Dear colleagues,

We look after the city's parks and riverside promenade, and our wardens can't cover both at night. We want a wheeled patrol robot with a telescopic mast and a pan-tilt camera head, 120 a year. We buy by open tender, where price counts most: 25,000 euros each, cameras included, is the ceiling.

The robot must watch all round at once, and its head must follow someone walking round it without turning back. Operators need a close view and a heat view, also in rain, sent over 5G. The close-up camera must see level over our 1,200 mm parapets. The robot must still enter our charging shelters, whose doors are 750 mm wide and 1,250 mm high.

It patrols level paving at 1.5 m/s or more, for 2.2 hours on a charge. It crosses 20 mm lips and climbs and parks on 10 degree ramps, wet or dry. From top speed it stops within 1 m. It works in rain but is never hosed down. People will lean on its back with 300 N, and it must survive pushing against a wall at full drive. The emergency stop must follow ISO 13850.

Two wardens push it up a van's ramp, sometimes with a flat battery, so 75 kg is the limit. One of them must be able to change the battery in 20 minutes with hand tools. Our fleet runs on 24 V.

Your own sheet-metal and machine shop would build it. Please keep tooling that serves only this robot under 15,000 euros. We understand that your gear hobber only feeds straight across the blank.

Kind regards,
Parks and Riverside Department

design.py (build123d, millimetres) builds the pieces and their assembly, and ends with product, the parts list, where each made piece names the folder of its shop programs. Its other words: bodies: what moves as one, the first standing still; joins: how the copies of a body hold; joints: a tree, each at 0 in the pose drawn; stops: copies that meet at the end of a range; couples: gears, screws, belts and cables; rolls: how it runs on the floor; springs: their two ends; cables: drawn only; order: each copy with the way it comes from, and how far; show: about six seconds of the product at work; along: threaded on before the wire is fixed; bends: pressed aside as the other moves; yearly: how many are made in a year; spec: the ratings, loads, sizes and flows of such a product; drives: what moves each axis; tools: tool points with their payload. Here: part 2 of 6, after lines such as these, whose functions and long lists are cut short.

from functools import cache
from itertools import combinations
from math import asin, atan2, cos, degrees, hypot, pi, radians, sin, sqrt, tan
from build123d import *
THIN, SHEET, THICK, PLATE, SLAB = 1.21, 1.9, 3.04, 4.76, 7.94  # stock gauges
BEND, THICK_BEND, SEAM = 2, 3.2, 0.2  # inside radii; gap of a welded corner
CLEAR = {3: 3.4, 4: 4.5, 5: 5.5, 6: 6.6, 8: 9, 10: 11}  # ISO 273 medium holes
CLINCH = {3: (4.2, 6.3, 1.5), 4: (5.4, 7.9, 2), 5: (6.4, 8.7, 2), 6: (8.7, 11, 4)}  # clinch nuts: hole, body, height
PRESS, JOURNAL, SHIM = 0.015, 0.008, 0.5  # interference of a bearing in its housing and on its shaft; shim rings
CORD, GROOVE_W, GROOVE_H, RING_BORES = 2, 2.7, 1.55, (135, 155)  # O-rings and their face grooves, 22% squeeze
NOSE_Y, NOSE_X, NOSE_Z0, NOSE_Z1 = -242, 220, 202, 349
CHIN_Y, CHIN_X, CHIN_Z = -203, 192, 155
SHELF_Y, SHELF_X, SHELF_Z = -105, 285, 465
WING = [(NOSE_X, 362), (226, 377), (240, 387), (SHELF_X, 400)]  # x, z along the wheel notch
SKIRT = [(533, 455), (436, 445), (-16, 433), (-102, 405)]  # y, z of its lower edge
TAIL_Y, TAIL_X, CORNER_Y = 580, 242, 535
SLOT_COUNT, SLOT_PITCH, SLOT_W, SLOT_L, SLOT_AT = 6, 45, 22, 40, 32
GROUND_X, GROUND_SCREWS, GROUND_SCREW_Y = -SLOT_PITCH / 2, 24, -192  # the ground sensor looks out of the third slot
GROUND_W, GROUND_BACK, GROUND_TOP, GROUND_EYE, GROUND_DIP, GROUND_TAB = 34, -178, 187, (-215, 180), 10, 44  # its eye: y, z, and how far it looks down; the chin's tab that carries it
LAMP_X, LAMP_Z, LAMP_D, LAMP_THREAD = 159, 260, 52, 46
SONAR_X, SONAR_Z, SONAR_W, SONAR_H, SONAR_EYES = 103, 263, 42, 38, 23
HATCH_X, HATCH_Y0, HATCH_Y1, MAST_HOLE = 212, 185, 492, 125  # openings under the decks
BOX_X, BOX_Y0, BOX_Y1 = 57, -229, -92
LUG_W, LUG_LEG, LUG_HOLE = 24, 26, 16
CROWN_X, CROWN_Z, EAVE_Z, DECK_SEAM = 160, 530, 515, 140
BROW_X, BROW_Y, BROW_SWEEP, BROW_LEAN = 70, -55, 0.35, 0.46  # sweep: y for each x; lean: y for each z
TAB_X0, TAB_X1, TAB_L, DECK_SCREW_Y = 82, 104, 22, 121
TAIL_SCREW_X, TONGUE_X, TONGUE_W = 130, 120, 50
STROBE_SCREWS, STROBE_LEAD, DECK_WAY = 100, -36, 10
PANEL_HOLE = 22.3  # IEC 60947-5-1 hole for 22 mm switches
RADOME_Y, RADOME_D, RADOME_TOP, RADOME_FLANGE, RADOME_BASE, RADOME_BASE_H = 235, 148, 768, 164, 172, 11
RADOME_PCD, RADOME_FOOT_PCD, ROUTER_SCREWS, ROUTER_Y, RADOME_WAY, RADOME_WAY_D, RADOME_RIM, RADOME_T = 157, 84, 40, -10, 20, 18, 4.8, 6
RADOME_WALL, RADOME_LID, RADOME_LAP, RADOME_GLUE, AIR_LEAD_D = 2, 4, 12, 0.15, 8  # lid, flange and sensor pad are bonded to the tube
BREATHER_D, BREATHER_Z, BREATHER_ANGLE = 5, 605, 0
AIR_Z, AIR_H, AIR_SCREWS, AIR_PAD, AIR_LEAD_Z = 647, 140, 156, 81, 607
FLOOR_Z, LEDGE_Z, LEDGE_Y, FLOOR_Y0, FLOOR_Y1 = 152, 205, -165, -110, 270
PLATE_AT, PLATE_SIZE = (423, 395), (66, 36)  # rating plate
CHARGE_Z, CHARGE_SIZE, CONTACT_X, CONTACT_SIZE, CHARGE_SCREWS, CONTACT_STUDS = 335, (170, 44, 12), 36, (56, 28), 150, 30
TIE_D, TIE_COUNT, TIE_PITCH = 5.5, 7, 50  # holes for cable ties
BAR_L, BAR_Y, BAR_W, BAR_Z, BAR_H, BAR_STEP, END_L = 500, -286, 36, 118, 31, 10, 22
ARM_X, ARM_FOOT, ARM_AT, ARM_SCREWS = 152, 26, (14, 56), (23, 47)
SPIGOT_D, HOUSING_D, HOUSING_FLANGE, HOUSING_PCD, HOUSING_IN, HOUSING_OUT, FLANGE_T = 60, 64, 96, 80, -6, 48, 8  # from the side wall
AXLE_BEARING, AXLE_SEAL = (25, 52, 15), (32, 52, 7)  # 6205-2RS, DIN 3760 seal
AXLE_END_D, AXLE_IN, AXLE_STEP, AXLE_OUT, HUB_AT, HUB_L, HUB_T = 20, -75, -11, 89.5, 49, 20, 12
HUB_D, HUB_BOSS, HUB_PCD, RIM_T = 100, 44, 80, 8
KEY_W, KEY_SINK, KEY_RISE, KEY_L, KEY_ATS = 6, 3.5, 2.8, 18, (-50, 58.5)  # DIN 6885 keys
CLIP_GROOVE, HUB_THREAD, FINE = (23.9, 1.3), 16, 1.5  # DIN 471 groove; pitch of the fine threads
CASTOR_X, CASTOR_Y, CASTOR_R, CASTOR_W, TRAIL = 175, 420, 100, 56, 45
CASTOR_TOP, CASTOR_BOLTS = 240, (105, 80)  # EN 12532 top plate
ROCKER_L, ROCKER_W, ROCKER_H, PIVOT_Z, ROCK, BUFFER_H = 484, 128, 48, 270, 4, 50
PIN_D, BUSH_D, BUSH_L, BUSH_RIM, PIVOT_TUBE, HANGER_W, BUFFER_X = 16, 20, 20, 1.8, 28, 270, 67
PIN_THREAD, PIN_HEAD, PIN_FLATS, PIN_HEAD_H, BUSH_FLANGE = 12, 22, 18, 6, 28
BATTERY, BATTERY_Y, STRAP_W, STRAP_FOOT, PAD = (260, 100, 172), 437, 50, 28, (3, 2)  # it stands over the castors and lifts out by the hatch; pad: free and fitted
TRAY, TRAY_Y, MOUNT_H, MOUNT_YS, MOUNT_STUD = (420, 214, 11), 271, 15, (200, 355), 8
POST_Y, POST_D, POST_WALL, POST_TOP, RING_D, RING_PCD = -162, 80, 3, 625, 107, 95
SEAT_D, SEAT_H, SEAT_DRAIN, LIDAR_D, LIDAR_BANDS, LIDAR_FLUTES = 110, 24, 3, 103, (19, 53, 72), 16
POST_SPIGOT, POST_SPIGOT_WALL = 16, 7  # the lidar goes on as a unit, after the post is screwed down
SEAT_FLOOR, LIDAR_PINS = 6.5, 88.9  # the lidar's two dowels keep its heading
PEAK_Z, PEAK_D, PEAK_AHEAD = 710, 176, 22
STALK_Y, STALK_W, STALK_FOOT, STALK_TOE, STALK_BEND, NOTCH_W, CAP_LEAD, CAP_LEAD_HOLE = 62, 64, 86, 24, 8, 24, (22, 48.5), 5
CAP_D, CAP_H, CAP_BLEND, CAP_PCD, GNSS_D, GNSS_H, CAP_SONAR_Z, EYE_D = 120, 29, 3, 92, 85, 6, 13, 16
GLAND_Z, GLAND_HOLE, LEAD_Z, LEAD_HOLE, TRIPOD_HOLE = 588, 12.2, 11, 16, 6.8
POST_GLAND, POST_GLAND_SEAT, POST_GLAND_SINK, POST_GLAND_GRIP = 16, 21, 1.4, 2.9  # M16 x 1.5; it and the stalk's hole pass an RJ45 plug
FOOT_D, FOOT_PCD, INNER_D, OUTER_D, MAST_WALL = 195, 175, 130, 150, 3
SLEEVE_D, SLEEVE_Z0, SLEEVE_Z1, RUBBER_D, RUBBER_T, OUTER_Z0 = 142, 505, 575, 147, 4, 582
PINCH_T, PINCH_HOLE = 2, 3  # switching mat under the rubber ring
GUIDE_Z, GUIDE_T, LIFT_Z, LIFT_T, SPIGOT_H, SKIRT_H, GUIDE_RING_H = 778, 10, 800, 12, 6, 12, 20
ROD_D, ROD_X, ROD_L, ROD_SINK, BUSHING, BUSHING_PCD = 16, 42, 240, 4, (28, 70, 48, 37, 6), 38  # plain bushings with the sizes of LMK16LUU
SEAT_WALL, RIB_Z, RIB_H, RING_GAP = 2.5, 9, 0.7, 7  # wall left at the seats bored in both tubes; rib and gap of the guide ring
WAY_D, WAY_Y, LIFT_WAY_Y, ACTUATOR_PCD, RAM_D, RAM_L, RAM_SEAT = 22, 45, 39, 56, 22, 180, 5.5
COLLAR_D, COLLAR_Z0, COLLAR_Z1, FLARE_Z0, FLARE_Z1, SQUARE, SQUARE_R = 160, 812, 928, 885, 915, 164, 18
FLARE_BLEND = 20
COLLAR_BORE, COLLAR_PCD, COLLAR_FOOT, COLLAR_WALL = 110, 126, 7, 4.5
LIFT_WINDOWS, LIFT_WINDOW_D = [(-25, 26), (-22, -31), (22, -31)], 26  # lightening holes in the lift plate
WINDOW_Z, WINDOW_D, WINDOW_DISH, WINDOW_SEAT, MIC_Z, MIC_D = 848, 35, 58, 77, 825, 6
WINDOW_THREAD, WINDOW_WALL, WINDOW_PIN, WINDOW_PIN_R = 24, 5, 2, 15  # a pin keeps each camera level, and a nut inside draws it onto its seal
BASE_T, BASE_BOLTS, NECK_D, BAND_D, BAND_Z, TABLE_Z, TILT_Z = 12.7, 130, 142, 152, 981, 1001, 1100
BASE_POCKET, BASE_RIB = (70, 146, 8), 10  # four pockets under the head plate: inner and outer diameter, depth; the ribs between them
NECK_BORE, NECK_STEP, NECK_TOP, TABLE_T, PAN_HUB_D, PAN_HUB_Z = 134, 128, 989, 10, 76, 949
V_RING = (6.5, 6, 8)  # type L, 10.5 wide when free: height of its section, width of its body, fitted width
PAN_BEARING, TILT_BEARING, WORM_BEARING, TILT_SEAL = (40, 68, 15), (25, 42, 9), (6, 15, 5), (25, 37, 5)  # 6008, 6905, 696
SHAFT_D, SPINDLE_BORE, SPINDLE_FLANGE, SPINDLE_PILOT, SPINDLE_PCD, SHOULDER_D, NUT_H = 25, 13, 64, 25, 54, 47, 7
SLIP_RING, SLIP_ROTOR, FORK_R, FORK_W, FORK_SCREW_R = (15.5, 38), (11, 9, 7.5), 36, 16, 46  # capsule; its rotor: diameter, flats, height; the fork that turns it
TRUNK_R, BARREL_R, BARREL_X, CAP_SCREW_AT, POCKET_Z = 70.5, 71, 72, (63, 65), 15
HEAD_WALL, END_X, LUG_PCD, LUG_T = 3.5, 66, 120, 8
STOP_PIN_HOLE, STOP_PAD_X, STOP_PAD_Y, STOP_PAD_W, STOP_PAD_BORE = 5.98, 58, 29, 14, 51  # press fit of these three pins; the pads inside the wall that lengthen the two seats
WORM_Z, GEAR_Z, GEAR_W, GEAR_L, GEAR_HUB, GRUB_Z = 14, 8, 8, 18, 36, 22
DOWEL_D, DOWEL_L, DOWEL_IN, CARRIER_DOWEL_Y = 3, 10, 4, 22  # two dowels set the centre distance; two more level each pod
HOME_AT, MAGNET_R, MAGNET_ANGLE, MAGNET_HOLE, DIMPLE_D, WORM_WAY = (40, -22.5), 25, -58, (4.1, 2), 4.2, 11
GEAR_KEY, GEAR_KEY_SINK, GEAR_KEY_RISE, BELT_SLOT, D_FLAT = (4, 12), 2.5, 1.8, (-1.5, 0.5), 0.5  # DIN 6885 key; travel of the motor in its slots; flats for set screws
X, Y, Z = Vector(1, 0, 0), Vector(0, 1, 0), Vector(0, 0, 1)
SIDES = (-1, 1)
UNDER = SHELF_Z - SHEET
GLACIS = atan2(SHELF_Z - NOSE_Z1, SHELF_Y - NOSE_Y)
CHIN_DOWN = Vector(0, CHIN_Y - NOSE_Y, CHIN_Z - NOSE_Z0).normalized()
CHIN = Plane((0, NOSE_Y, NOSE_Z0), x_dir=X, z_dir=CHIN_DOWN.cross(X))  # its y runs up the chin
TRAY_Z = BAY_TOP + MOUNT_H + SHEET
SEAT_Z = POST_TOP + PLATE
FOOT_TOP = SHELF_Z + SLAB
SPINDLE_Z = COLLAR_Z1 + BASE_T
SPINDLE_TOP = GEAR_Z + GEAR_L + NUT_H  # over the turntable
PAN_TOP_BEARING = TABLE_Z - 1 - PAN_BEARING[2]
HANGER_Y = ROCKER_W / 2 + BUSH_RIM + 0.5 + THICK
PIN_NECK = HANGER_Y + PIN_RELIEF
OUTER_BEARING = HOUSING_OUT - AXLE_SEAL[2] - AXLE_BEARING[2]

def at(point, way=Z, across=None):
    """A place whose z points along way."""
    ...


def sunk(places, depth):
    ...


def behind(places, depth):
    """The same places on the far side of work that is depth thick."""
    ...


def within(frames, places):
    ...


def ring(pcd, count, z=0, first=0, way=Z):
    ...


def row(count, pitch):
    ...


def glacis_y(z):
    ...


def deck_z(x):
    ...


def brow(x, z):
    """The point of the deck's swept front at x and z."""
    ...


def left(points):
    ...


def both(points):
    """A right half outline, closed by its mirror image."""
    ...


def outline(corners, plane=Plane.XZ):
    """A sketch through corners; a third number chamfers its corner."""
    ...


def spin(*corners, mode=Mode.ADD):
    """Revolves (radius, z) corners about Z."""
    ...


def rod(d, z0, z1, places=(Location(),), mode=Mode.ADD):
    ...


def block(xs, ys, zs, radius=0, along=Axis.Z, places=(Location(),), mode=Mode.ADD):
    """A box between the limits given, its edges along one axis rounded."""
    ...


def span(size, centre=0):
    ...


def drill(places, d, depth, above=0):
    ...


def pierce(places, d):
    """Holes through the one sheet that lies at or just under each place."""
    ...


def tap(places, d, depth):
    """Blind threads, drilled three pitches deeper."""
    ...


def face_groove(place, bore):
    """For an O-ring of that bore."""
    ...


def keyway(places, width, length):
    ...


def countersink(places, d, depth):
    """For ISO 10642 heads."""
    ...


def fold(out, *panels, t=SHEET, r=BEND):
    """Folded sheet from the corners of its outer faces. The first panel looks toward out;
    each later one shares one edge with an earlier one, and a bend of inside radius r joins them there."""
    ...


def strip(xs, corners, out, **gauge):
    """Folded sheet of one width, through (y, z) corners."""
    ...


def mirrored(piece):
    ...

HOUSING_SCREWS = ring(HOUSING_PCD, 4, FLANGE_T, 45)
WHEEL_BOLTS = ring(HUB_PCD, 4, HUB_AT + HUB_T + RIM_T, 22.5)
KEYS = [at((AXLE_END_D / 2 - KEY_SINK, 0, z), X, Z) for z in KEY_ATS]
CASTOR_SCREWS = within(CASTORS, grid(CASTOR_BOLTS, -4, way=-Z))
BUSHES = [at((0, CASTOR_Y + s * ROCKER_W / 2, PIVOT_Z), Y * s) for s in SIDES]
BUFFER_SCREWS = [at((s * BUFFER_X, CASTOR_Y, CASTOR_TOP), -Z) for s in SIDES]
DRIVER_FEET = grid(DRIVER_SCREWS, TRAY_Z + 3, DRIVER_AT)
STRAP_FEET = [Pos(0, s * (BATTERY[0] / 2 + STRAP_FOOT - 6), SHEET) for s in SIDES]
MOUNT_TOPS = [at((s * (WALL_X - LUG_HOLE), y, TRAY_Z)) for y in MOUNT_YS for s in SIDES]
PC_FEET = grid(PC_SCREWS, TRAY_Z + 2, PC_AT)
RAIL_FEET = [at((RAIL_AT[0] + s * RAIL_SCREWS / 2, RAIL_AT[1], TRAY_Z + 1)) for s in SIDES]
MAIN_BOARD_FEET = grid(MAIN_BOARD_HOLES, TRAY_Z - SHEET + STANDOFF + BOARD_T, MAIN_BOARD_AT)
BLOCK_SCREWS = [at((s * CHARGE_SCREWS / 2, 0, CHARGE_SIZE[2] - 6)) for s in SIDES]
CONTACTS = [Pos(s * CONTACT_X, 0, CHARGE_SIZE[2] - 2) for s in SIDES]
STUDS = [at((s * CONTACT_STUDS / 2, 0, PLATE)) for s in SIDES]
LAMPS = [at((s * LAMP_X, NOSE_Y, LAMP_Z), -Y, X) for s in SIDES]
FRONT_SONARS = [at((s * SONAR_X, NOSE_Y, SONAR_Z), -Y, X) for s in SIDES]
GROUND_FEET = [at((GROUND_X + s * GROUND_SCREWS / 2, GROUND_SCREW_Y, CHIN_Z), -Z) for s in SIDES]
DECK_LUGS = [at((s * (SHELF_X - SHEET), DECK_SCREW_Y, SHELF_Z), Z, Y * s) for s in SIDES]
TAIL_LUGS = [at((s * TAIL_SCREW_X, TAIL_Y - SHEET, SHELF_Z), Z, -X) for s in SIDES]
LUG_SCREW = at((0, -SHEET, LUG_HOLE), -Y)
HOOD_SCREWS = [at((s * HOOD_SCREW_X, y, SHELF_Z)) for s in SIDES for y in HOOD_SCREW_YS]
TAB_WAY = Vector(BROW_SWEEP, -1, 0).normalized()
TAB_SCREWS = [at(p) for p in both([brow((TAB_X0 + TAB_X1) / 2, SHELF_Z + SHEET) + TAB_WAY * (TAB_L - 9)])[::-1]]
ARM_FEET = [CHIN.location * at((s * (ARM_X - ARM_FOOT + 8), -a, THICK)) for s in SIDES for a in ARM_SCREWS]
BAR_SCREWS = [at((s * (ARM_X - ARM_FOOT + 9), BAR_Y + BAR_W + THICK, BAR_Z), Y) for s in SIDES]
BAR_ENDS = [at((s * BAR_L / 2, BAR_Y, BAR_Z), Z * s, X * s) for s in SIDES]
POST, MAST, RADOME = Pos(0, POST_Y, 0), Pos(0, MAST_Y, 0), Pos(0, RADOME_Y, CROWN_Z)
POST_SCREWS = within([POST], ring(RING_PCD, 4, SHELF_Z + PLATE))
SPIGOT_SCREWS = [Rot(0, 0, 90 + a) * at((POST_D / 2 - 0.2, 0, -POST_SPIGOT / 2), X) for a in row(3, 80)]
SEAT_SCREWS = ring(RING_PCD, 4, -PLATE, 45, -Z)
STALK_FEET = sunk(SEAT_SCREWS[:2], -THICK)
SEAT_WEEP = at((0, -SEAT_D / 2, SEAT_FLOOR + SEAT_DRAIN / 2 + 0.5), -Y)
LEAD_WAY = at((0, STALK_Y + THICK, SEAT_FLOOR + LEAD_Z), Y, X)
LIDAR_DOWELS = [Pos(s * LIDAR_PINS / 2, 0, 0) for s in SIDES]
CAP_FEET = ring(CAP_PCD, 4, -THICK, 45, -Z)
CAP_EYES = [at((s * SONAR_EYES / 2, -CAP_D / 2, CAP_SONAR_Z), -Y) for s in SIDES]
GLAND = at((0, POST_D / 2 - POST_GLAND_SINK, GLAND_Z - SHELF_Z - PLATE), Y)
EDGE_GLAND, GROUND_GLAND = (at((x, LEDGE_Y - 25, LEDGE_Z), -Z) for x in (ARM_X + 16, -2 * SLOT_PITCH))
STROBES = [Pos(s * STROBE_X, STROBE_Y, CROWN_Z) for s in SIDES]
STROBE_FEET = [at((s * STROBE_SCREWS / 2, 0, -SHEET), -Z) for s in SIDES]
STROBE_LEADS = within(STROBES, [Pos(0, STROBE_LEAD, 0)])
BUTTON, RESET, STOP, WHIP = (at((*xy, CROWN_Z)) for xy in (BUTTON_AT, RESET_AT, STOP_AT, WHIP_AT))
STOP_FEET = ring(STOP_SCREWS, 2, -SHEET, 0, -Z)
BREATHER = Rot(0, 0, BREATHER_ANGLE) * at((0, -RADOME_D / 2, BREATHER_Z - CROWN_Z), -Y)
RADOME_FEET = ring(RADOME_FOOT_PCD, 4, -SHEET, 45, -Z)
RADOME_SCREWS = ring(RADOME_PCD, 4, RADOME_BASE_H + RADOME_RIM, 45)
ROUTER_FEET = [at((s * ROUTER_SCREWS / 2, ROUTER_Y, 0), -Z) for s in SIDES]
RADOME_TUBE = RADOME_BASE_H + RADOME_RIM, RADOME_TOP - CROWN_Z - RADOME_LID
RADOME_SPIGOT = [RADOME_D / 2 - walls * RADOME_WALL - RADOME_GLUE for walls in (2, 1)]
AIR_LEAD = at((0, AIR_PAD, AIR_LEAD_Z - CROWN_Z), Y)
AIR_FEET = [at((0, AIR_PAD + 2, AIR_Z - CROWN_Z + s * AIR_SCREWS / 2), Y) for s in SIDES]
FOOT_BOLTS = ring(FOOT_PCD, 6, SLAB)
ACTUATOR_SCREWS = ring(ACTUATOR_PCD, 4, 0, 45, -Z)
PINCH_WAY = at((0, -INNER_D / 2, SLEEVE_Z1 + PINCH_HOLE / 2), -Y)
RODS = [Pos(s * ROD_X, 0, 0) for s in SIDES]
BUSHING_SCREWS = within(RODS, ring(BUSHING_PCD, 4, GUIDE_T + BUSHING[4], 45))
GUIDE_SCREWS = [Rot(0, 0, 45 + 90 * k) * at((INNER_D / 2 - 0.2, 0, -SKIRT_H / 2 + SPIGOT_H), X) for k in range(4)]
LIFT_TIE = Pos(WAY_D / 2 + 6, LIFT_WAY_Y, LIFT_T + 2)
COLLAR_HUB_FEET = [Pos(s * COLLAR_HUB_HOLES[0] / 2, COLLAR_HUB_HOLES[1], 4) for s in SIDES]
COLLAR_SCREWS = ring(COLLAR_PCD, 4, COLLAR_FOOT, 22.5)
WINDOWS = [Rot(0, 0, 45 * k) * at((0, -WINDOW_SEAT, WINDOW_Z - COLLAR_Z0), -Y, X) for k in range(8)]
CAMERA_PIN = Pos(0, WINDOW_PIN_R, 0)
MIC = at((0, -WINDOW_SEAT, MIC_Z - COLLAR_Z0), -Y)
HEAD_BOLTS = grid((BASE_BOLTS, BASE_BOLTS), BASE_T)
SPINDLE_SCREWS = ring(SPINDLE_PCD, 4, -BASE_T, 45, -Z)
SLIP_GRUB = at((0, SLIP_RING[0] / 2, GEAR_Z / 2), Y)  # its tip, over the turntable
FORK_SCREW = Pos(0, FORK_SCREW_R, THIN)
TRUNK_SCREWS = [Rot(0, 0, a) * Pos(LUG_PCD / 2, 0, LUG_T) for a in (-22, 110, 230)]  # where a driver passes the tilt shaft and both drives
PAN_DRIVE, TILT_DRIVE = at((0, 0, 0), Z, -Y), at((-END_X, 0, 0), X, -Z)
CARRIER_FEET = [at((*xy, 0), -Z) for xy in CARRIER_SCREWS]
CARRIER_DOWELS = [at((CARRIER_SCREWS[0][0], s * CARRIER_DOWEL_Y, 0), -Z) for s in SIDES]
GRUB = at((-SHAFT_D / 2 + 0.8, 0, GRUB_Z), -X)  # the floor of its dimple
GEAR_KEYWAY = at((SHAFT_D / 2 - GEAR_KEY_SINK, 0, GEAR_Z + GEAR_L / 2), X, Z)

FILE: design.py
def make_battery_strap():
    (y0, y1), top = span(BATTERY[0] + 2 * SHEET + 1), BATTERY[2] + PAD[1] + 2 * SHEET
    with BuildPart() as part:
        strip(span(STRAP_W), [(y0 - STRAP_FOOT, SHEET), (y0, SHEET), (y0, top), (y1, top), (y1, SHEET), (y1 + STRAP_FOOT, SHEET)], Z)
        pierce(STRAP_FEET, CLEAR[5])
    return part.part


def make_electronics_tray():
    (y0, y1), lip = span(TRAY[1], TRAY_Y), TRAY_Z - TRAY[2]
    with BuildPart() as part:
        strip(span(TRAY[0]), [(y0, lip), (y0, TRAY_Z), (y1, TRAY_Z), (y1, lip)], -Y)
        pierce(MOUNT_TOPS, CLEAR[5])
        pierce(DRIVER_FEET, CLINCH[5][0])
        pierce(PC_FEET + RAIL_FEET, CLINCH[4][0])
        pierce(MAIN_BOARD_FEET, CLINCH[3][0])
    return part.part


def make_rating_plate():
    with BuildPart() as part:
        block(span(PLATE_SIZE[0]), span(PLATE_SIZE[1]), (0, THIN), 2)
    return part.part


def make_charge_block():
    length, width, height = CHARGE_SIZE
    with BuildPart() as part:
        block(span(length), span(width), (0, height), 6)
        block(span(CONTACT_SIZE[0] + 0.4), span(CONTACT_SIZE[1] + 0.4), (0, 5), 5, places=CONTACTS, mode=Mode.SUBTRACT)
        drill(BLOCK_SCREWS, CLEAR[5], height)
        drill(BLOCK_SCREWS, 10, 0, height)
        drill(within(CONTACTS, STUDS), CLEAR[5], height + PLATE)
    return part.part


def make_charge_contact():
    with BuildPart() as part:
        block(span(CONTACT_SIZE[0]), span(CONTACT_SIZE[1]), (0, PLATE), 5)
        countersink(STUDS, 5, PLATE)
    return part.part


# ---------------------------------------------------------------- hood, decks and bumper
def make_hood():
    shelf = [(SHELF_X, SHELF_Y, SHELF_Z), (SHELF_X, SKIRT[0][0], SHELF_Z), (SHELF_X - 8, SKIRT[0][0], SHELF_Z), (SHELF_X - 8, CORNER_Y + 8, SHELF_Z), (TAIL_X, TAIL_Y, SHELF_Z)]
    brim, sill, chin = (NOSE_X, NOSE_Y, NOSE_Z1), (NOSE_X, NOSE_Y, NOSE_Z0), (CHIN_X, CHIN_Y, CHIN_Z)
    under = lambda z: (SHELF_X, glacis_y(z) + (SHEET + SEAM) / sin(GLACIS), z)
    skirt = [*shelf[:2], *((SHELF_X, *p) for p in SKIRT), under(WING[-1][1] - 1), under(SHELF_Z - 6), (SHELF_X, SHELF_Y, SHELF_Z - 6)]
    slope = Plane((0, SHELF_Y, SHELF_Z), x_dir=X, z_dir=(0, -sin(GLACIS), cos(GLACIS)))
    root = [Vector(x, CHIN_Y, CHIN_Z) for x in span(GROUND_TAB, GROUND_X)]
    relief = lambda corner, way: [corner + X * way * 2.5, corner + X * way * 2.5 - CHIN_DOWN * 4, corner - CHIN_DOWN * 4]
    lip, tab = [*both([chin, sill]), *relief(root[0], -1), *root, *relief(root[1], 1)[::-1]], [*root, *(corner + Y * (GROUND_BACK - CHIN_Y) for corner in root[::-1])]
    with BuildPart() as part:
        fold(Z, both(shelf), both([brim, *((x, glacis_y(z), z) for x, z in WING), shelf[0]]), both([sill, brim]), lip, tab, skirt, left(skirt))
        block(span(2 * BOX_X + 2 * SEAM), ((BOX_Y0 + 2.5 - SHELF_Y) / cos(GLACIS), 0), (-5, 1), places=[slope.location], mode=Mode.SUBTRACT)
        block(span(2 * BOX_X + 2 * SEAM), (SHELF_Y - 2, BOX_Y1 + SEAM), (SHELF_Z - 6, SHELF_Z + 1), mode=Mode.SUBTRACT)
        block(span(2 * HATCH_X), (HATCH_Y0, HATCH_Y1), (UNDER - 1, SHELF_Z + 1), 20, mode=Mode.SUBTRACT)
        block(span(SLOT_W), span(SLOT_L, -SLOT_AT), (-3, 1), 7, places=[CHIN.location * Pos(x, 0, 0) for x in row(SLOT_COUNT, SLOT_PITCH)], mode=Mode.SUBTRACT)
        block(span(SONAR_W + 0.4), span(SONAR_H + 0.4), (-5, 1), 4, places=FRONT_SONARS, mode=Mode.SUBTRACT)
        pierce(LAMPS, LAMP_THREAD + 0.5)
        pierce([MAST * Pos(0, 0, SHELF_Z)], MAST_HOLE)
        pierce(within([MAST * Pos(0, 0, SHELF_Z)], FOOT_BOLTS), CLEAR[6])
        pierce(HOOD_SCREWS, CLEAR[5])
        pierce(TAB_SCREWS, CLINCH[4][0])
        pierce(ARM_FEET + GROUND_FEET, CLEAR[4])
    return part.part


def make_coaming():  # half of the wall that keeps rain out of the hatch and props the rear deck
    x, y, top = HATCH_X + SHEET + 1, (HATCH_Y0 - HATCH_Y1) / 2 - SHEET - 1, lambda x: deck_z(x) - SHEET - 1
    corner = [(x, y, SHELF_Z), (x, y, top(x))]
    leg = [*corner, (x, -SEAM / 2, top(x)), (x, -SEAM / 2, SHELF_Z)]
    with BuildPart() as part:
        fold(-Y, both([*corner, (CROWN_X, y, top(CROWN_X))]), leg, left(leg))
    return part.part


def make_lidar_box():
    foot = NOSE_Z1 + (BOX_Y0 + SHEET - NOSE_Y) * tan(GLACIS) + 0.1
    top, y = [(BOX_X, BOX_Y0, SHELF_Z), (BOX_X, BOX_Y1, SHELF_Z)], BOX_Y0 + SHEET + SEAM
    side = [*top, *((BOX_X, *p) for p in [(BOX_Y1, SHELF_Z - 14), (y + 14, foot - 4), (y + 4, foot - 1), (y, foot + 1), (y, SHELF_Z - 10), (BOX_Y0 + 6, SHELF_Z - 6)])]
    with BuildPart() as part:
        fold(Z, both(top), both([(BOX_X, BOX_Y0, foot), top[0]]), side, left(side))
        pierce([POST * Pos(0, 0, SHELF_Z)], 50)
        drill(POST_SCREWS, CLINCH[5][0], PLATE + SHEET)
    return part.part


def make_lug():
    with BuildPart() as part:
        strip(span(LUG_W), [(0, LUG_LEG), (0, 0), (LUG_LEG - 4, 0)], -Y)
        pierce([LUG_SCREW], CLINCH[5][0])
    return part.part


def deck(crown, eave, wall):
    """A crowned deck from the right half of its top, its sloping facet and its side wall."""
    fold(Z, both(crown), eave, left(eave), wall, left(wall))


def make_front_deck():
    y, foot = DECK_SEAM - 0.5, SHELF_Z + SEAM
    ridge, edge = [brow(CROWN_X, CROWN_Z), (CROWN_X, y, CROWN_Z)], [brow(SHELF_X, EAVE_Z), (SHELF_X, y, EAVE_Z)]
    with BuildPart() as part:
        deck([brow(BROW_X, CROWN_Z), *ridge], ridge + edge[::-1], [*edge, (SHELF_X, y, foot), brow(SHELF_X, foot)])
        pierce([MAST * Pos(0, 0, CROWN_Z)], SLEEVE_D + 2)
        pierce(within(DECK_LUGS, [LUG_SCREW]), CLEAR[5])
    return part.part


def make_brow():
    foot, tab, end, under = SHELF_Z + 1, SHELF_Z + SHEET, SHELF_X - SHEET - SEAM, lambda x: brow(x, deck_z(x) - SHEET + 0.3)
    root = [brow(TAB_X0, tab), brow(TAB_X1, tab)]
    relief = lambda x, way: [brow(x + way * 2.5, foot), brow(x + way * 2.5, tab + 3.5), brow(x, tab + 3.5)]
    wing = [brow(BROW_X, foot), *relief(TAB_X0, -1), *root, *relief(TAB_X1, 1)[::-1], brow(end, foot), brow(end, EAVE_Z - 4.5), under(end - 2.5), under(CROWN_X), under(BROW_X)]
    toe = [*root, root[1] + TAB_WAY * TAB_L, root[0] + TAB_WAY * TAB_L]
    with BuildPart() as part:
        fold(-Y, both([brow(BROW_X, foot), under(BROW_X)]), wing, left(wing), toe, left(toe))
        pierce(TAB_SCREWS, CLEAR[4])
    return part.part


def make_rear_deck():
    y, foot = DECK_SEAM + 0.5, SHELF_Z + SEAM
    ridge, edge = [(CROWN_X, y, CROWN_Z), (CROWN_X, TAIL_Y, CROWN_Z)], [(SHELF_X, y, EAVE_Z), (SHELF_X, CORNER_Y, EAVE_Z)]
    with BuildPart() as part:
        deck(ridge, [*ridge, (TAIL_X, TAIL_Y, deck_z(TAIL_X)), *edge[::-1]], [*edge, (SHELF_X, CORNER_Y, foot), (SHELF_X, y, foot)])
        pierce([BUTTON, RESET], PANEL_HOLE)
        pierce([WHIP], 16.3)
        pierce([RADOME], 62)
        pierce(within([RADOME], RADOME_FEET), CLEAR[5])
        pierce(within(STROBES, STROBE_FEET) + within([STOP], STOP_FEET), CLEAR[4])
        pierce([*STROBE_LEADS, STOP], DECK_WAY)
    return part.part


def make_tail():
    foot, under = SHELF_Z + SEAM, lambda x: deck_z(x) - SHEET - 0.1
    end = Vector(SHELF_X, CORNER_Y, 0) + Vector(TAIL_X - SHELF_X, TAIL_Y - CORNER_Y, 0).normalized() * 1.7
    knee = [(TAIL_X, TAIL_Y, foot), (TAIL_X, TAIL_Y, under(TAIL_X))]
    corner = [*knee, end + Z * (under(SHELF_X) - 0.6), end + Z * foot]
    with BuildPart() as part:
        fold(Y, both([*knee, (CROWN_X, TAIL_Y, under(CROWN_X))]), corner, left(corner))
        pierce(within(TAIL_LUGS, [LUG_SCREW]), CLEAR[5])
    return part.part


def make_deck_tongue():  # hooks the rear deck under the front one
    with BuildPart() as part:
        block(span(TONGUE_W), (-12, 24), (-SHEET, 0), 5)
    return part.part


def make_bumper_channel():
    (z0, z1), front, back = span(BAR_H, BAR_Z), BAR_Y + BAR_STEP, BAR_Y + BAR_W
    flange = lambda z: both([(BAR_L / 2, back, z), (BAR_L / 2, front + 5, z), (BAR_L / 2 - 5, front, z)])
    with BuildPart() as part:
        fold(Y, both([(BAR_L / 2, back, z0), (BAR_L / 2, back, z1)]), flange(z0), flange(z1))
        pierce(BAR_SCREWS, CLEAR[5])
        pierce([at((EDGE_GLAND.position.X, back, BAR_Z), Y)], 8)  # lead of the safety edge
        pierce(within(BAR_ENDS, [at((-END_L / 2, BAR_W, 0), Y)]), CLEAR[4])
    return part.part


def make_bumper_end():
    half = BAR_H / 2 - SHEET - 0.2
    with BuildPart() as part:
        extrude(outline([(0, 0, 5), (0, BAR_W - SHEET), (-END_L, BAR_W - SHEET), (-END_L, 0)], Plane.XY), half, dir=Z, both=True)
        chamfer(part.edges().filter_by(Axis.X).group_by(Axis.Y)[-1], 2)
        drill([at((-END_L / 2, BAR_W - SHEET, 0), Y)], 5, 12)
    return part.part


def make_left_arm():
    on_chin = lambda x, a: CHIN.from_local_coords((x, -a, 0))
    (z0, z1), back, inner = span(BAR_H - 5, BAR_Z), BAR_Y + BAR_W, ARM_X - ARM_FOOT
    foot, pad = [on_chin(ARM_X, a) for a in ARM_AT], [Vector(ARM_X, back, z) for z in (z0, z1)]
    web = [*foot, foot[1] + CHIN.z_dir * 9, pad[0] + Y * 22, *pad, pad[1] + Y * 9, foot[0] + CHIN.z_dir * 9]
    with BuildPart() as part:
        fold(X, web, [*foot, on_chin(inner, ARM_AT[1]), on_chin(inner, ARM_AT[0])], [*pad, (inner, back, z1), (inner, back, z0)], t=THICK, r=THICK_BEND)
        drill(ARM_FEET[2:], CLEAR[4], THICK + 1, 1)
        drill(BAR_SCREWS[1:], CLEAR[5], THICK + 1, 1)
    return part.part


def make_right_arm():
    return mirrored(make_left_arm())


def make_left_stay():  # leads a knock on the bumper past the chin into the tub
    on_chin = lambda x, a: CHIN.from_local_coords((x, -a, -SHEET))
    ramp = lambda y: (ARM_X, y, LEDGE_Z + (y - LEDGE_Y) * (FLOOR_Z - LEDGE_Z) / (FLOOR_Y0 - LEDGE_Y))
    foot, inner = [on_chin(ARM_X, a) for a in ARM_AT], ARM_X - ARM_FOOT
    web = [*foot, foot[1] - CHIN.z_dir * 9, ramp(FLOOR_Y0 - 14), ramp(LEDGE_Y + 4), (ARM_X, LEDGE_Y - 5, LEDGE_Z), (ARM_X, NOSE_Y + 20, LEDGE_Z), foot[0] - CHIN.z_dir * 9]
    with BuildPart() as part:
        fold(X, web, [*foot, on_chin(inner, ARM_AT[1]), on_chin(inner, ARM_AT[0])], t=THICK, r=THICK_BEND)
        pierce(ARM_FEET[2:], CLINCH[4][0])
    return part.part


def make_right_stay():
    return mirrored(make_left_stay())


# ---------------------------------------------------------------- axles and rocker
def make_axle_housing():
    seat, lip, inner = (AXLE_BEARING[1] - PRESS) / 2, AXLE_BEARING[1] / 2 - 3, HOUSING_IN + AXLE_BEARING[2]
    with BuildPart() as part:
        spin((seat, HOUSING_IN, 0.5), (SPIGOT_D / 2, HOUSING_IN, 0.8), (SPIGOT_D / 2, 0), (HOUSING_FLANGE / 2, 0, 0.5), (HOUSING_FLANGE / 2, FLANGE_T, 0.5), (HOUSING_D / 2, FLANGE_T),
             (HOUSING_D / 2, HOUSING_OUT, 1), (seat, HOUSING_OUT, 0.8), (seat, OUTER_BEARING), (lip, OUTER_BEARING), (lip, inner), (seat, inner))
        drill(HOUSING_SCREWS, CLEAR[6], FLANGE_T)
    return part.part


def make_stub_axle():
    end, journal, collar, shoulder, nut = AXLE_END_D / 2 - 0.01, (AXLE_BEARING[0] + JOURNAL) / 2, AXLE_SEAL[0] / 2, OUTER_BEARING + AXLE_BEARING[2], HUB_AT + HUB_L - 0.5
    floor, clip = CLIP_GROOVE[0] / 2, HOUSING_IN - CLIP_GROOVE[1]
    with BuildPart() as part:
        spin((0, AXLE_IN), (end, AXLE_IN, 1), (end, AXLE_STEP), (journal, AXLE_STEP, 1), (journal, shoulder), (collar, shoulder, 0.8), (collar, HUB_AT, 1),
             (end, HUB_AT), (end, nut, 0.5), (HUB_THREAD / 2, nut), (HUB_THREAD / 2, AXLE_OUT, 1), (0, AXLE_OUT))
        spin((floor, HOUSING_IN), (collar, HOUSING_IN), (collar, clip), (floor, clip), mode=Mode.SUBTRACT)  # DIN 471 groove
        keyway(KEYS, KEY_W, KEY_L)
    return part.part


def make_wheel_hub():
    bore = AXLE_END_D / 2
    with BuildPart() as part:
        spin((bore, 0, 0.6), (HUB_D / 2, 0, 1), (HUB_D / 2, HUB_T, 0.5), (HUB_BOSS / 2, HUB_T), (HUB_BOSS / 2, HUB_L, 1), (bore, HUB_L, 0.6))
        block((0, bore + KEY_RISE), span(KEY_W), (0, HUB_L), mode=Mode.SUBTRACT)
        drill(sunk(WHEEL_BOLTS, HUB_AT + RIM_T), 8, HUB_T)
    return part.part


def make_rocker():
    half, (y0, y1) = ROCKER_L / 2, span(ROCKER_W, CASTOR_Y)
    flange = lambda y: both([(half, y, CASTOR_TOP), (half, y, CASTOR_TOP + 20), (40, y, CASTOR_TOP + ROCKER_H)])
    with BuildPart() as part:
        fold(-Z, both([(half, y0, CASTOR_TOP), (half, y1, CASTOR_TOP)]), flange(y0), flange(y1), t=PLATE, r=PLATE)
        pierce(CASTOR_SCREWS, CLEAR[10])
        pierce(BUFFER_SCREWS, CLEAR[6])
        pierce(BUSHES, BUSH_D + 0.5)
    return part.part


def make_pivot_tube():
    half, seat = ROCKER_W / 2 - PLATE - 0.1, BUSH_D / 2
    with BuildPart() as part:
        spin((seat, -half, 0.5), (PIVOT_TUBE / 2, -half), (PIVOT_TUBE / 2, half), (seat, half, 0.5), (seat, half - BUSH_L), (seat - 1, half - BUSH_L), (seat - 1, BUSH_L - half), (seat, BUSH_L - half))
    return part.part


def make_pivot_bush():
    bore, seat = PIN_D / 2 + 0.04, BUSH_D / 2 + 0.03
    with BuildPart() as part:
        spin((bore, -BUSH_L, 0.3), (seat, -BUSH_L, 0.5), (seat, 0), (BUSH_FLANGE / 2, 0), (BUSH_FLANGE / 2, BUSH_RIM), (bore, BUSH_RIM))
    return part.part


def make_pivot_pin():
    shoulder, tip, top, r = THICK - HANGER_Y, -HANGER_Y - 17, PIN_NECK + PIN_HEAD_H, PIN_D / 2 - 0.03
    with BuildPart() as part:
        spin((0, tip), (PIN_THREAD / 2, tip, 1), (PIN_THREAD / 2, shoulder), (r, shoulder, 0.5), (r, PIN_NECK), (PIN_HEAD / 2, PIN_NECK), (PIN_HEAD / 2, top, 0.8), (0, top))
        block((PIN_FLATS / 2, PIN_HEAD), span(PIN_HEAD), (PIN_NECK, top), places=[Rot(0, 0, a) for a in (0, 180)], mode=Mode.SUBTRACT)
    return part.part


# ---------------------------------------------------------------- lidar post and radome
def make_post_ring():
    with BuildPart() as part:
        spin((POST_D / 2 - 8, 0), (RING_D / 2, 0), (RING_D / 2, PLATE), (POST_D / 2 - 8, PLATE))
        drill(ring(RING_PCD, 4, PLATE), CLEAR[5], PLATE)
    return part.part


def tube(d, wall, length):
    rod(d, 0, length)
    rod(d - 2 * wall, 0, length, mode=Mode.SUBTRACT)


def make_post_tube():
    length = POST_TOP - SHELF_Z - PLATE
    with BuildPart() as part:
        tube(POST_D, POST_WALL, length)
        drill([GLAND], POST_GLAND + 0.5, 2 * POST_WALL)
        drill([GLAND], POST_GLAND_SEAT, 0, 2)
        countersink(within([Pos(0, 0, length)], SPIGOT_SCREWS), 3, POST_WALL + 1)
        drill(within([Pos(0, 0, length)], SPIGOT_SCREWS), 6.72, 0, 1)
    return part.part


def make_post_spigot():
    r = POST_D / 2 - POST_WALL - 0.2
    bore = r - POST_SPIGOT_WALL
    with BuildPart() as part:
        spin((bore, -POST_SPIGOT, 0.5), (r, -POST_SPIGOT, 1), (r, 0), (RING_D / 2, 0, 0.3), (RING_D / 2, PLATE, 0.3), (bore, PLATE))
        drill(sunk(SEAT_SCREWS, PLATE), CLEAR[5], PLATE)
        drill(sunk(SPIGOT_SCREWS, POST_WALL), 3, POST_SPIGOT_WALL + 1)
    return part.part


def make_lidar_seat():
    bore = LIDAR_D / 2 + 0.2
    with BuildPart() as part:
        spin((TRIPOD_HOLE / 2, 0), (SEAT_D / 2, 0, 0.5), (SEAT_D / 2, SEAT_H, 0.8), (bore, SEAT_H, 0.5), (bore, SEAT_FLOOR), (TRIPOD_HOLE / 2, SEAT_FLOOR))
        block(span(NOTCH_W), (40, SEAT_D), (SEAT_FLOOR, SEAT_H), mode=Mode.SUBTRACT)  # for the lidar's lead
        drill(sunk(SEAT_SCREWS, PLATE), 5, SEAT_FLOOR)
        drill(LIDAR_DOWELS, 4, 0, SEAT_FLOOR)
        drill([SEAT_WEEP], SEAT_DRAIN, 5)
    return part.part


def make_peak():
    """The peak, its stalk behind the lidar, and a foot under the post's ring."""
    top, sole, back, r = PEAK_Z - SEAT_Z + THICK, -PLATE - THICK, STALK_Y + THICK, PEAK_D / 2
    root, heel = (STALK_W / 2, back, top), (STALK_FOOT / 2, back, sole)
    stalk = [root, (STALK_W / 2, back, SEAT_H + 14), (STALK_FOOT / 2, back, SEAT_H), heel]
    with BuildPart() as part:
        fold(Z, both([root, (STALK_W / 2, 0, top)]), both(stalk), both([heel, (STALK_FOOT / 2, STALK_TOE, sole)]), t=THICK, r=STALK_BEND)
        drill([at((0, 0, sole), -Z)], POST_D + 1, THICK)
        with BuildSketch(Plane.XY.offset(top - THICK)):
            with Locations((0, -PEAK_AHEAD)):
                Circle(r)
            with Locations((0, STALK_Y - STALK_BEND - 2)):
                Rectangle(STALK_W + 7, r, align=(Align.CENTER, Align.MIN), mode=Mode.SUBTRACT)
        extrude(amount=THICK)
        countersink(within([Pos(0, 0, top)], CAP_FEET), 4, THICK)
        drill([Pos(*CAP_LEAD, top)], CAP_LEAD_HOLE, THICK)
        drill(STALK_FEET, CLEAR[5], THICK)
        drill([LEAD_WAY], LEAD_HOLE, THICK)
    return part.part


def make_lidar_cap():
    r = CAP_D / 2
    with BuildPart() as part:
        spin((r - 3, 0), (r + CAP_BLEND, 0), (r + CAP_BLEND, 1), (r, 1), (r - 2, CAP_H - 6), (r - 9, CAP_H), (GNSS_D / 2 + 0.3, CAP_H), (GNSS_D / 2 + 0.3, CAP_H - GNSS_H), (20, CAP_H - GNSS_H), (20, CAP_H - GNSS_H - 2), (r - 5, CAP_H - GNSS_H - 2))
        fillet(part.edges().filter_by_position(Axis.Z, 1, 1).sort_by(SortBy.RADIUS)[0], CAP_BLEND - 0.2)
        fillet(part.edges().filter_by(GeomType.CIRCLE).filter_by_position(Axis.Z, CAP_H - 6, CAP_H - 6).sort_by(SortBy.RADIUS)[-1], 2 * CAP_BLEND)
        block(span(SONAR_EYES + 23), (-r, 12 - r), (0, CAP_H - 5), 3, Axis.Y)
        rod(10, 0, CAP_H - GNSS_H - 1, ring(CAP_PCD, 4, 0, 45))
        drill(sunk(CAP_FEET, THICK), 5, 9)
        drill(CAP_EYES, EYE_D + 0.2, 13)
    return part.part


def make_radome_base():
    step = RADOME_BASE_H - RADOME_T
    with BuildPart() as part:
        spin((0, 0), (52, 0, 0.5), (52, step), (RADOME_BASE / 2, step, 1), (RADOME_BASE / 2, RADOME_BASE_H, 1), (0, RADOME_BASE_H))
        drill(sunk(RADOME_FEET, SHEET), 5, RADOME_BASE_H)
        drill(sunk(RADOME_SCREWS, RADOME_RIM), 3, RADOME_T)
        drill(ROUTER_FEET, CLEAR[4], RADOME_BASE_H)
        drill([Pos(0, RADOME_WAY, RADOME_BASE_H)], RADOME_WAY_D, RADOME_BASE_H)
    return part.part

def make_radome():
    with BuildPart() as part:
        rod(RADOME_D, *RADOME_TUBE)
        rod(RADOME_D - 2 * RADOME_WALL, *RADOME_TUBE, mode=Mode.SUBTRACT)
        drill(sunk([AIR_LEAD], AIR_PAD - RADOME_D / 2), AIR_LEAD_D, 2 * RADOME_WALL)
        drill([BREATHER], BREATHER_D + 0.2, 2 * RADOME_WALL)
    return part.part


def make_radome_flange():
    (inner, outer), rim = RADOME_SPIGOT, RADOME_TUBE[0]
    with BuildPart() as part:
        spin((inner, RADOME_BASE_H), (RADOME_FLANGE / 2, RADOME_BASE_H), (RADOME_FLANGE / 2, rim), (outer, rim), (outer, rim + RADOME_LAP, 0.6), (inner, rim + RADOME_LAP))
        drill(RADOME_SCREWS, CLEAR[3], RADOME_RIM)
    return part.part


def make_radome_lid():
    (inner, outer), rim, top = RADOME_SPIGOT, RADOME_TUBE[1], RADOME_TOP - CROWN_Z
    with BuildPart() as part:
        spin((0, top), (0, top - RADOME_WALL), (inner, top - RADOME_WALL), (inner, rim - RADOME_LAP), (outer, rim - RADOME_LAP, 0.6), (outer, rim), (RADOME_D / 2, rim), (RADOME_D / 2, top))
        fillet(part.edges().group_by(Axis.Z)[-1], 3)
    return part.part


def make_radome_pad():
    with BuildPart() as part:
        block(span(18), (0, AIR_PAD), span(AIR_SCREWS + 14, AIR_Z - CROWN_Z), 4, Axis.Y)
        rod(RADOME_D + 2 * RADOME_GLUE, *RADOME_TUBE, mode=Mode.SUBTRACT)
        drill(sunk(AIR_FEET, 2), 5, 12)
        drill([AIR_LEAD], AIR_LEAD_D, 12)
    return part.part


# ---------------------------------------------------------------- mast
def make_mast_flange():
    with BuildPart() as part:
        rod(FOOT_D, 0, SLAB)
        drill(FOOT_BOLTS, CLEAR[6], SLAB)
        drill(ACTUATOR_SCREWS, CLEAR[5], SLAB)
        drill([Pos(0, s * WAY_Y, SLAB) for s in SIDES], WAY_D, SLAB)
        face_groove(at((0, 0, 0), -Z), RING_BORES[0])
    return part.part


def make_inner_tube():
    with BuildPart() as part:
        top = GUIDE_Z + SPIGOT_H - FOOT_TOP
        tube(INNER_D, MAST_WALL, top)
        drill([Pos(0, 0, top)], INNER_D - 2 * SEAT_WALL, SKIRT_H + 1)
        countersink(within([Pos(0, 0, GUIDE_Z - FOOT_TOP)], GUIDE_SCREWS), 3, MAST_WALL + 1)
        drill(within([Pos(0, 0, GUIDE_Z - FOOT_TOP)], GUIDE_SCREWS), 6.72, 0, 1)
        drill([Pos(0, 0, -FOOT_TOP) * PINCH_WAY], PINCH_HOLE, MAST_WALL + 1)
    return part.part


def make_mast_sleeve():
    bore, height = INNER_D / 2 + 0.2, SLEEVE_Z1 - SLEEVE_Z0
    with BuildPart() as part:
        spin((bore, 0, 0.8), (SLEEVE_D / 2, 0, 0.5), (SLEEVE_D / 2, height, 0.8), (bore, height, 0.5))
    return part.part


def make_buffer_ring():
    with BuildPart() as part:
        tube(RUBBER_D, (RUBBER_D - INNER_D - 0.4) / 2, RUBBER_T)
    return part.part


def make_guide_plate():
    spigot, height = INNER_D / 2 - SEAT_WALL - 0.1, GUIDE_T - SPIGOT_H + SKIRT_H
    with BuildPart() as part:
        spin((18, SPIGOT_H - SKIRT_H, 0.5), (spigot, SPIGOT_H - SKIRT_H, 1), (spigot, SPIGOT_H), (INNER_D / 2 - 0.5, SPIGOT_H), (INNER_D / 2 - 0.5, GUIDE_T, 1), (18, GUIDE_T, 0.5))
        drill(sunk(RODS, -GUIDE_T), BUSHING[0], height)
        drill(sunk(BUSHING_SCREWS, BUSHING[4]), 4, height)
        drill([Pos(0, WAY_Y, GUIDE_T)], WAY_D, height)
        tap(sunk(GUIDE_SCREWS, SEAT_WALL - 0.1), 3, 9)
    return part.part


def make_outer_tube():
    with BuildPart() as part:
        tube(OUTER_D, MAST_WALL, LIFT_Z + SPIGOT_H - OUTER_Z0)
        drill([at((0, 0, 0), -Z)], OUTER_D - 2 * SEAT_WALL, GUIDE_RING_H)
        rod(OUTER_D - 2 * (SEAT_WALL - RIB_H), RIB_Z, GUIDE_RING_H, mode=Mode.SUBTRACT)  # groove for the guide ring's rib
    return part.part


def make_guide_ring():  # split, so that frost and sun change only its gap
    bore, seat, top = INNER_D / 2 + 0.4, OUTER_D / 2 - SEAT_WALL - 0.02, GUIDE_RING_H - 0.1
    with BuildPart() as part:
        spin((bore, 0, 1), (seat, 0), (seat, RIB_Z + 0.1), (seat + RIB_H, RIB_Z + 0.1), (seat + RIB_H, top - 4), (seat, top), (bore, top, 0.5))
        block(span(RING_GAP), (0, OUTER_D), (0, top), mode=Mode.SUBTRACT)
    return part.part


def make_lift_plate():
    spigot, pilot, top = OUTER_D / 2 - MAST_WALL - 0.2, COLLAR_BORE / 2 - 0.1, LIFT_T + 2
    with BuildPart() as part:
        spin((CLEAR[8] / 2, 0), (spigot, 0, 1), (spigot, SPIGOT_H), (OUTER_D / 2, SPIGOT_H), (OUTER_D / 2, LIFT_T, 0.5), (pilot, LIFT_T), (pilot, top, 0.5), (7.5, top), (7.5, RAM_SEAT), (CLEAR[8] / 2, RAM_SEAT))
        drill(sunk(RODS, -top), CLEAR[8], top)
        drill(behind(RODS, 0), ROD_D + 0.1, ROD_SINK)
        drill(sunk(COLLAR_SCREWS, COLLAR_FOOT - LIFT_T), 5, LIFT_T)
        drill([Pos(0, LIFT_WAY_Y, top)], WAY_D, top)
        drill([LIFT_TIE], TIE_D, top)
        drill([Pos(*xy, top) for xy in LIFT_WINDOWS], LIFT_WINDOW_D, top)
        tap(sunk(COLLAR_HUB_FEET, 4 - top), 3, 8)
        face_groove(Pos(0, 0, LIFT_T), RING_BORES[0])
    return part.part


def make_guide_rod():
    with BuildPart() as part:
        spin((0, -ROD_L), (ROD_D / 2, -ROD_L, 1), (ROD_D / 2, 0, 0.5), (0, 0))
        tap([Location()], 8, 18)
    return part.part


def make_collar(stock=0):
    """With stock: the casting, before its faces and holes are cut."""
    r, bore, height, flare = COLLAR_D / 2, COLLAR_BORE / 2 - stock, COLLAR_Z1 - COLLAR_Z0 + stock, (FLARE_Z0 - COLLAR_Z0, FLARE_Z1 - COLLAR_Z0)
    with BuildPart() as part:
        spin((bore, -stock), (r, -stock), (r, flare[0]), (r + 30, flare[1]), (r + 30, height), (r - COLLAR_WALL, height), (r - COLLAR_WALL, COLLAR_FOOT, 2), (bore, COLLAR_FOOT))
        fillet(part.edges().filter_by_position(Axis.Z, flare[0], flare[0]).filter_by(GeomType.CIRCLE), FLARE_BLEND)
        block(span(SQUARE), span(SQUARE), (-stock, height), SQUARE_R, mode=Mode.INTERSECT)
        block(span(WINDOW_D), (COLLAR_Z0 + COLLAR_FOOT - WINDOW_Z - 1, WINDOW_DISH / 2 + 2), (-WINDOW_WALL, -1), places=WINDOWS)  # flats for the nuts
        if not stock:
            drill(WINDOWS, WINDOW_DISH, 0, 5)
            drill(WINDOWS, WINDOW_THREAD + 0.5, WINDOW_WALL)
            drill(within(WINDOWS[::2], [CAMERA_PIN]), WINDOW_PIN + 0.05, WINDOW_WALL)
            drill([MIC], MIC_D + 0.1, WINDOW_WALL)
            drill(COLLAR_SCREWS, CLEAR[5], COLLAR_FOOT)
            tap(sunk(HEAD_BOLTS, BASE_T - height), 6, 15)
            face_groove(Pos(0, 0, height), RING_BORES[1])
    return part.part


# ---------------------------------------------------------------- pan and tilt
def make_head_plate():
    with BuildPart() as part:
        block(span(SQUARE), span(SQUARE), (0, BASE_T), SQUARE_R)
        with BuildSketch() as pockets:  # mass counts most this high up
            Circle(BASE_POCKET[1] / 2)
            Circle(BASE_POCKET[0] / 2, mode=Mode.SUBTRACT)
            for angle in (45, 135):
                Rectangle(2 * SQUARE, BASE_RIB, angle, mode=Mode.SUBTRACT)
            fillet(pockets.vertices(), 8)
        extrude(amount=BASE_POCKET[2], mode=Mode.SUBTRACT)
        rod(SPINDLE_PILOT, 0, BASE_T, mode=Mode.SUBTRACT)
        drill(HEAD_BOLTS, CLEAR[6], BASE_T)
        drill(within([Pos(0, 0, BASE_T)], SPINDLE_SCREWS), CLEAR[4], BASE_T)
    return part.part


def make_neck():
    top, bore, step = NECK_TOP - SPINDLE_Z, NECK_BORE / 2, NECK_STEP / 2
    ledge = top - V_RING[1]  # the V-ring stands on it
    with BuildPart() as part:
        spin((bore, 0), (NECK_D / 2, 0), (NECK_D / 2, ledge, 0.5), (step, ledge), (step, top, 0.5), (step - 3, top, 0.5), (step - 3, ledge - 4, 0.5), (bore, ledge - 4))
    return part.part


def make_bearing_spacer():
    with BuildPart() as part:
        bore, length = PAN_BEARING[0] / 2 + 0.15, PAN_TOP_BEARING - PAN_HUB_Z - PAN_BEARING[2]
        spin((bore, 0, 0.5), (SHOULDER_D / 2, 0, 0.3), (SHOULDER_D / 2, length, 0.3), (bore, length, 0.5))
    return part.part


def make_pan_spindle():
    bore, pilot, journal, r, socket = SPINDLE_BORE / 2, SPINDLE_PILOT / 2 - 0.05, PAN_BEARING[0] / 2, SHAFT_D / 2 - 0.01, SLIP_RING[0] / 2 + 0.05
    seat, step, table = PAN_HUB_Z - SPINDLE_Z, PAN_TOP_BEARING + PAN_BEARING[2] - 0.5 - SPINDLE_Z, TABLE_Z - SPINDLE_Z
    top = table + SPINDLE_TOP
    with BuildPart() as part:
        spin((bore, -4, 1), (pilot, -4, 0.5), (pilot, 0), (SPINDLE_FLANGE / 2, 0, 0.5), (SPINDLE_FLANGE / 2, seat - 1.5, 0.5), (SHOULDER_D / 2, seat - 1.5), (SHOULDER_D / 2, seat), (journal, seat),
             (journal, step, 1), (r, step), (r, top, 1), (socket, top, 0.5), (socket, top - SLIP_RING[1]), (bore, top - SLIP_RING[1]))
        drill(sunk(SPINDLE_SCREWS, BASE_T), 4, seat - 1.5, 0)
        drill([Pos(0, 0, table) * PAN_DRIVE * GRUB], DIMPLE_D, 0, 2)
        drill([Pos(0, 0, table) * SLIP_GRUB], 3, 1, 6)
        keyway([Pos(0, 0, table) * PAN_DRIVE * GEAR_KEYWAY], *GEAR_KEY)
    return part.part


def make_turntable():
    seat, lip, foot, skirt, top = (PAN_BEARING[1] - PRESS) / 2, PAN_BEARING[1] / 2 - 3, PAN_HUB_Z - TABLE_Z, BAND_Z - TABLE_Z, PAN_TOP_BEARING - TABLE_Z
    with BuildPart() as part:
        spin((seat, foot, 0.5), (PAN_HUB_D / 2, foot, 0.5), (PAN_HUB_D / 2, -TABLE_T), (NECK_D / 2 + 1.5, -TABLE_T), (NECK_D / 2 + 1.5, skirt), (BAND_D / 2, skirt, 0.5), (BAND_D / 2, 2, 3.5),
             (TRUNK_R + 0.5, 2), (TRUNK_R + 0.5, 0), (seat, 0, 0.5), (seat, top), (lip, top), (lip, foot + PAN_BEARING[2]), (seat, foot + PAN_BEARING[2]))
        drill(sunk(TRUNK_SCREWS, LUG_T), 4, TABLE_T)
        drill(within([PAN_DRIVE], CARRIER_FEET), CLEAR[4], 0, TABLE_T)
        drill(within([PAN_DRIVE], CARRIER_DOWELS), DOWEL_D, 0, TABLE_T)
        tap(sunk([PAN_DRIVE * FORK_SCREW], THIN), 3, 5.5)
        face_groove(Location(), RING_BORES[0])
    return part.part


def make_pan_spacer():
    bore, height = SHAFT_D / 2 + 0.1, GEAR_Z + 1
    with BuildPart() as part:
        spin((bore, 0, 0.6), (SHOULDER_D / 2, 0, 0.5), (SHOULDER_D / 2, height, 2), (bore, height, 0.5))
    return part.part


def make_ring_fork():  # turns the slip ring's rotor with the head, so that its leads carry no torque
    top, tip = SPINDLE_TOP + 1 + THIN, -SLIP_ROTOR[0] / 2
    with BuildPart() as part:
        strip(span(FORK_W), [(FORK_SCREW_R + 6, THIN), (FORK_R, THIN), (FORK_R, top), (tip, top)], Z, t=THIN)
        block(span(SLIP_ROTOR[1] + 0.3), (tip - 1, 0.5 - tip), span(6, top), mode=Mode.SUBTRACT)
        pierce([FORK_SCREW], CLEAR[3])
    return part.part


def stop_pads(trunk):
    """The trunk's wall, carried up the end wall on each side of the bearing flange to seat the stop pins."""
    with BuildPart(mode=Mode.PRIVATE) as pads:
        with BuildSketch() as section:
            with Locations((END_X, 0)):
                Rectangle(BARREL_X - END_X, 2 * BARREL_R, align=(Align.MIN, Align.CENTER))
            with Locations(*((STOP_PAD_X, s * STOP_PAD_Y) for s in SIDES)):
                Rectangle(BARREL_X - STOP_PAD_X, STOP_PAD_W, align=(Align.MIN, Align.CENTER))
            fillet(section.vertices().filter_by_position(Axis.X, END_X, END_X), 2)
            Circle(TRUNK_R - HEAD_WALL, mode=Mode.SUBTRACT)
        extrude(amount=trunk, both=True)
        rod(STOP_PAD_BORE, 0, BARREL_X, [at((0, 0, 0), X, Z)], Mode.SUBTRACT)
    return pads.part


def barrel_room(trunk):
    """The hollow of the head, less its corner blocks and the pads of the stop pins."""
    with BuildPart(mode=Mode.PRIVATE) as room:
        rod(2 * (BARREL_R - HEAD_WALL), -BARREL_X, BARREL_X, [at((0, 0, 0), X, Z)])
        if trunk:
            rod(2 * (TRUNK_R - HEAD_WALL), -trunk - 5, 0)
        block(span(2 * END_X), span(200), span(300), mode=Mode.INTERSECT)
        fillet([e for face in room.faces().filter_by(Axis.X) for e in face.edges() if (e @ 0.5).Z > -trunk - 4 or not trunk], 2)
        block(span(30), span(30), span(200), 4, places=[Pos(a * (CAP_SCREW_AT[0] + 8), b * (CAP_SCREW_AT[1] + 8), 0) for a in SIDES for b in SIDES], mode=Mode.SUBTRACT)
        if trunk:
            add(stop_pads(trunk), mode=Mode.SUBTRACT)
    return room.part
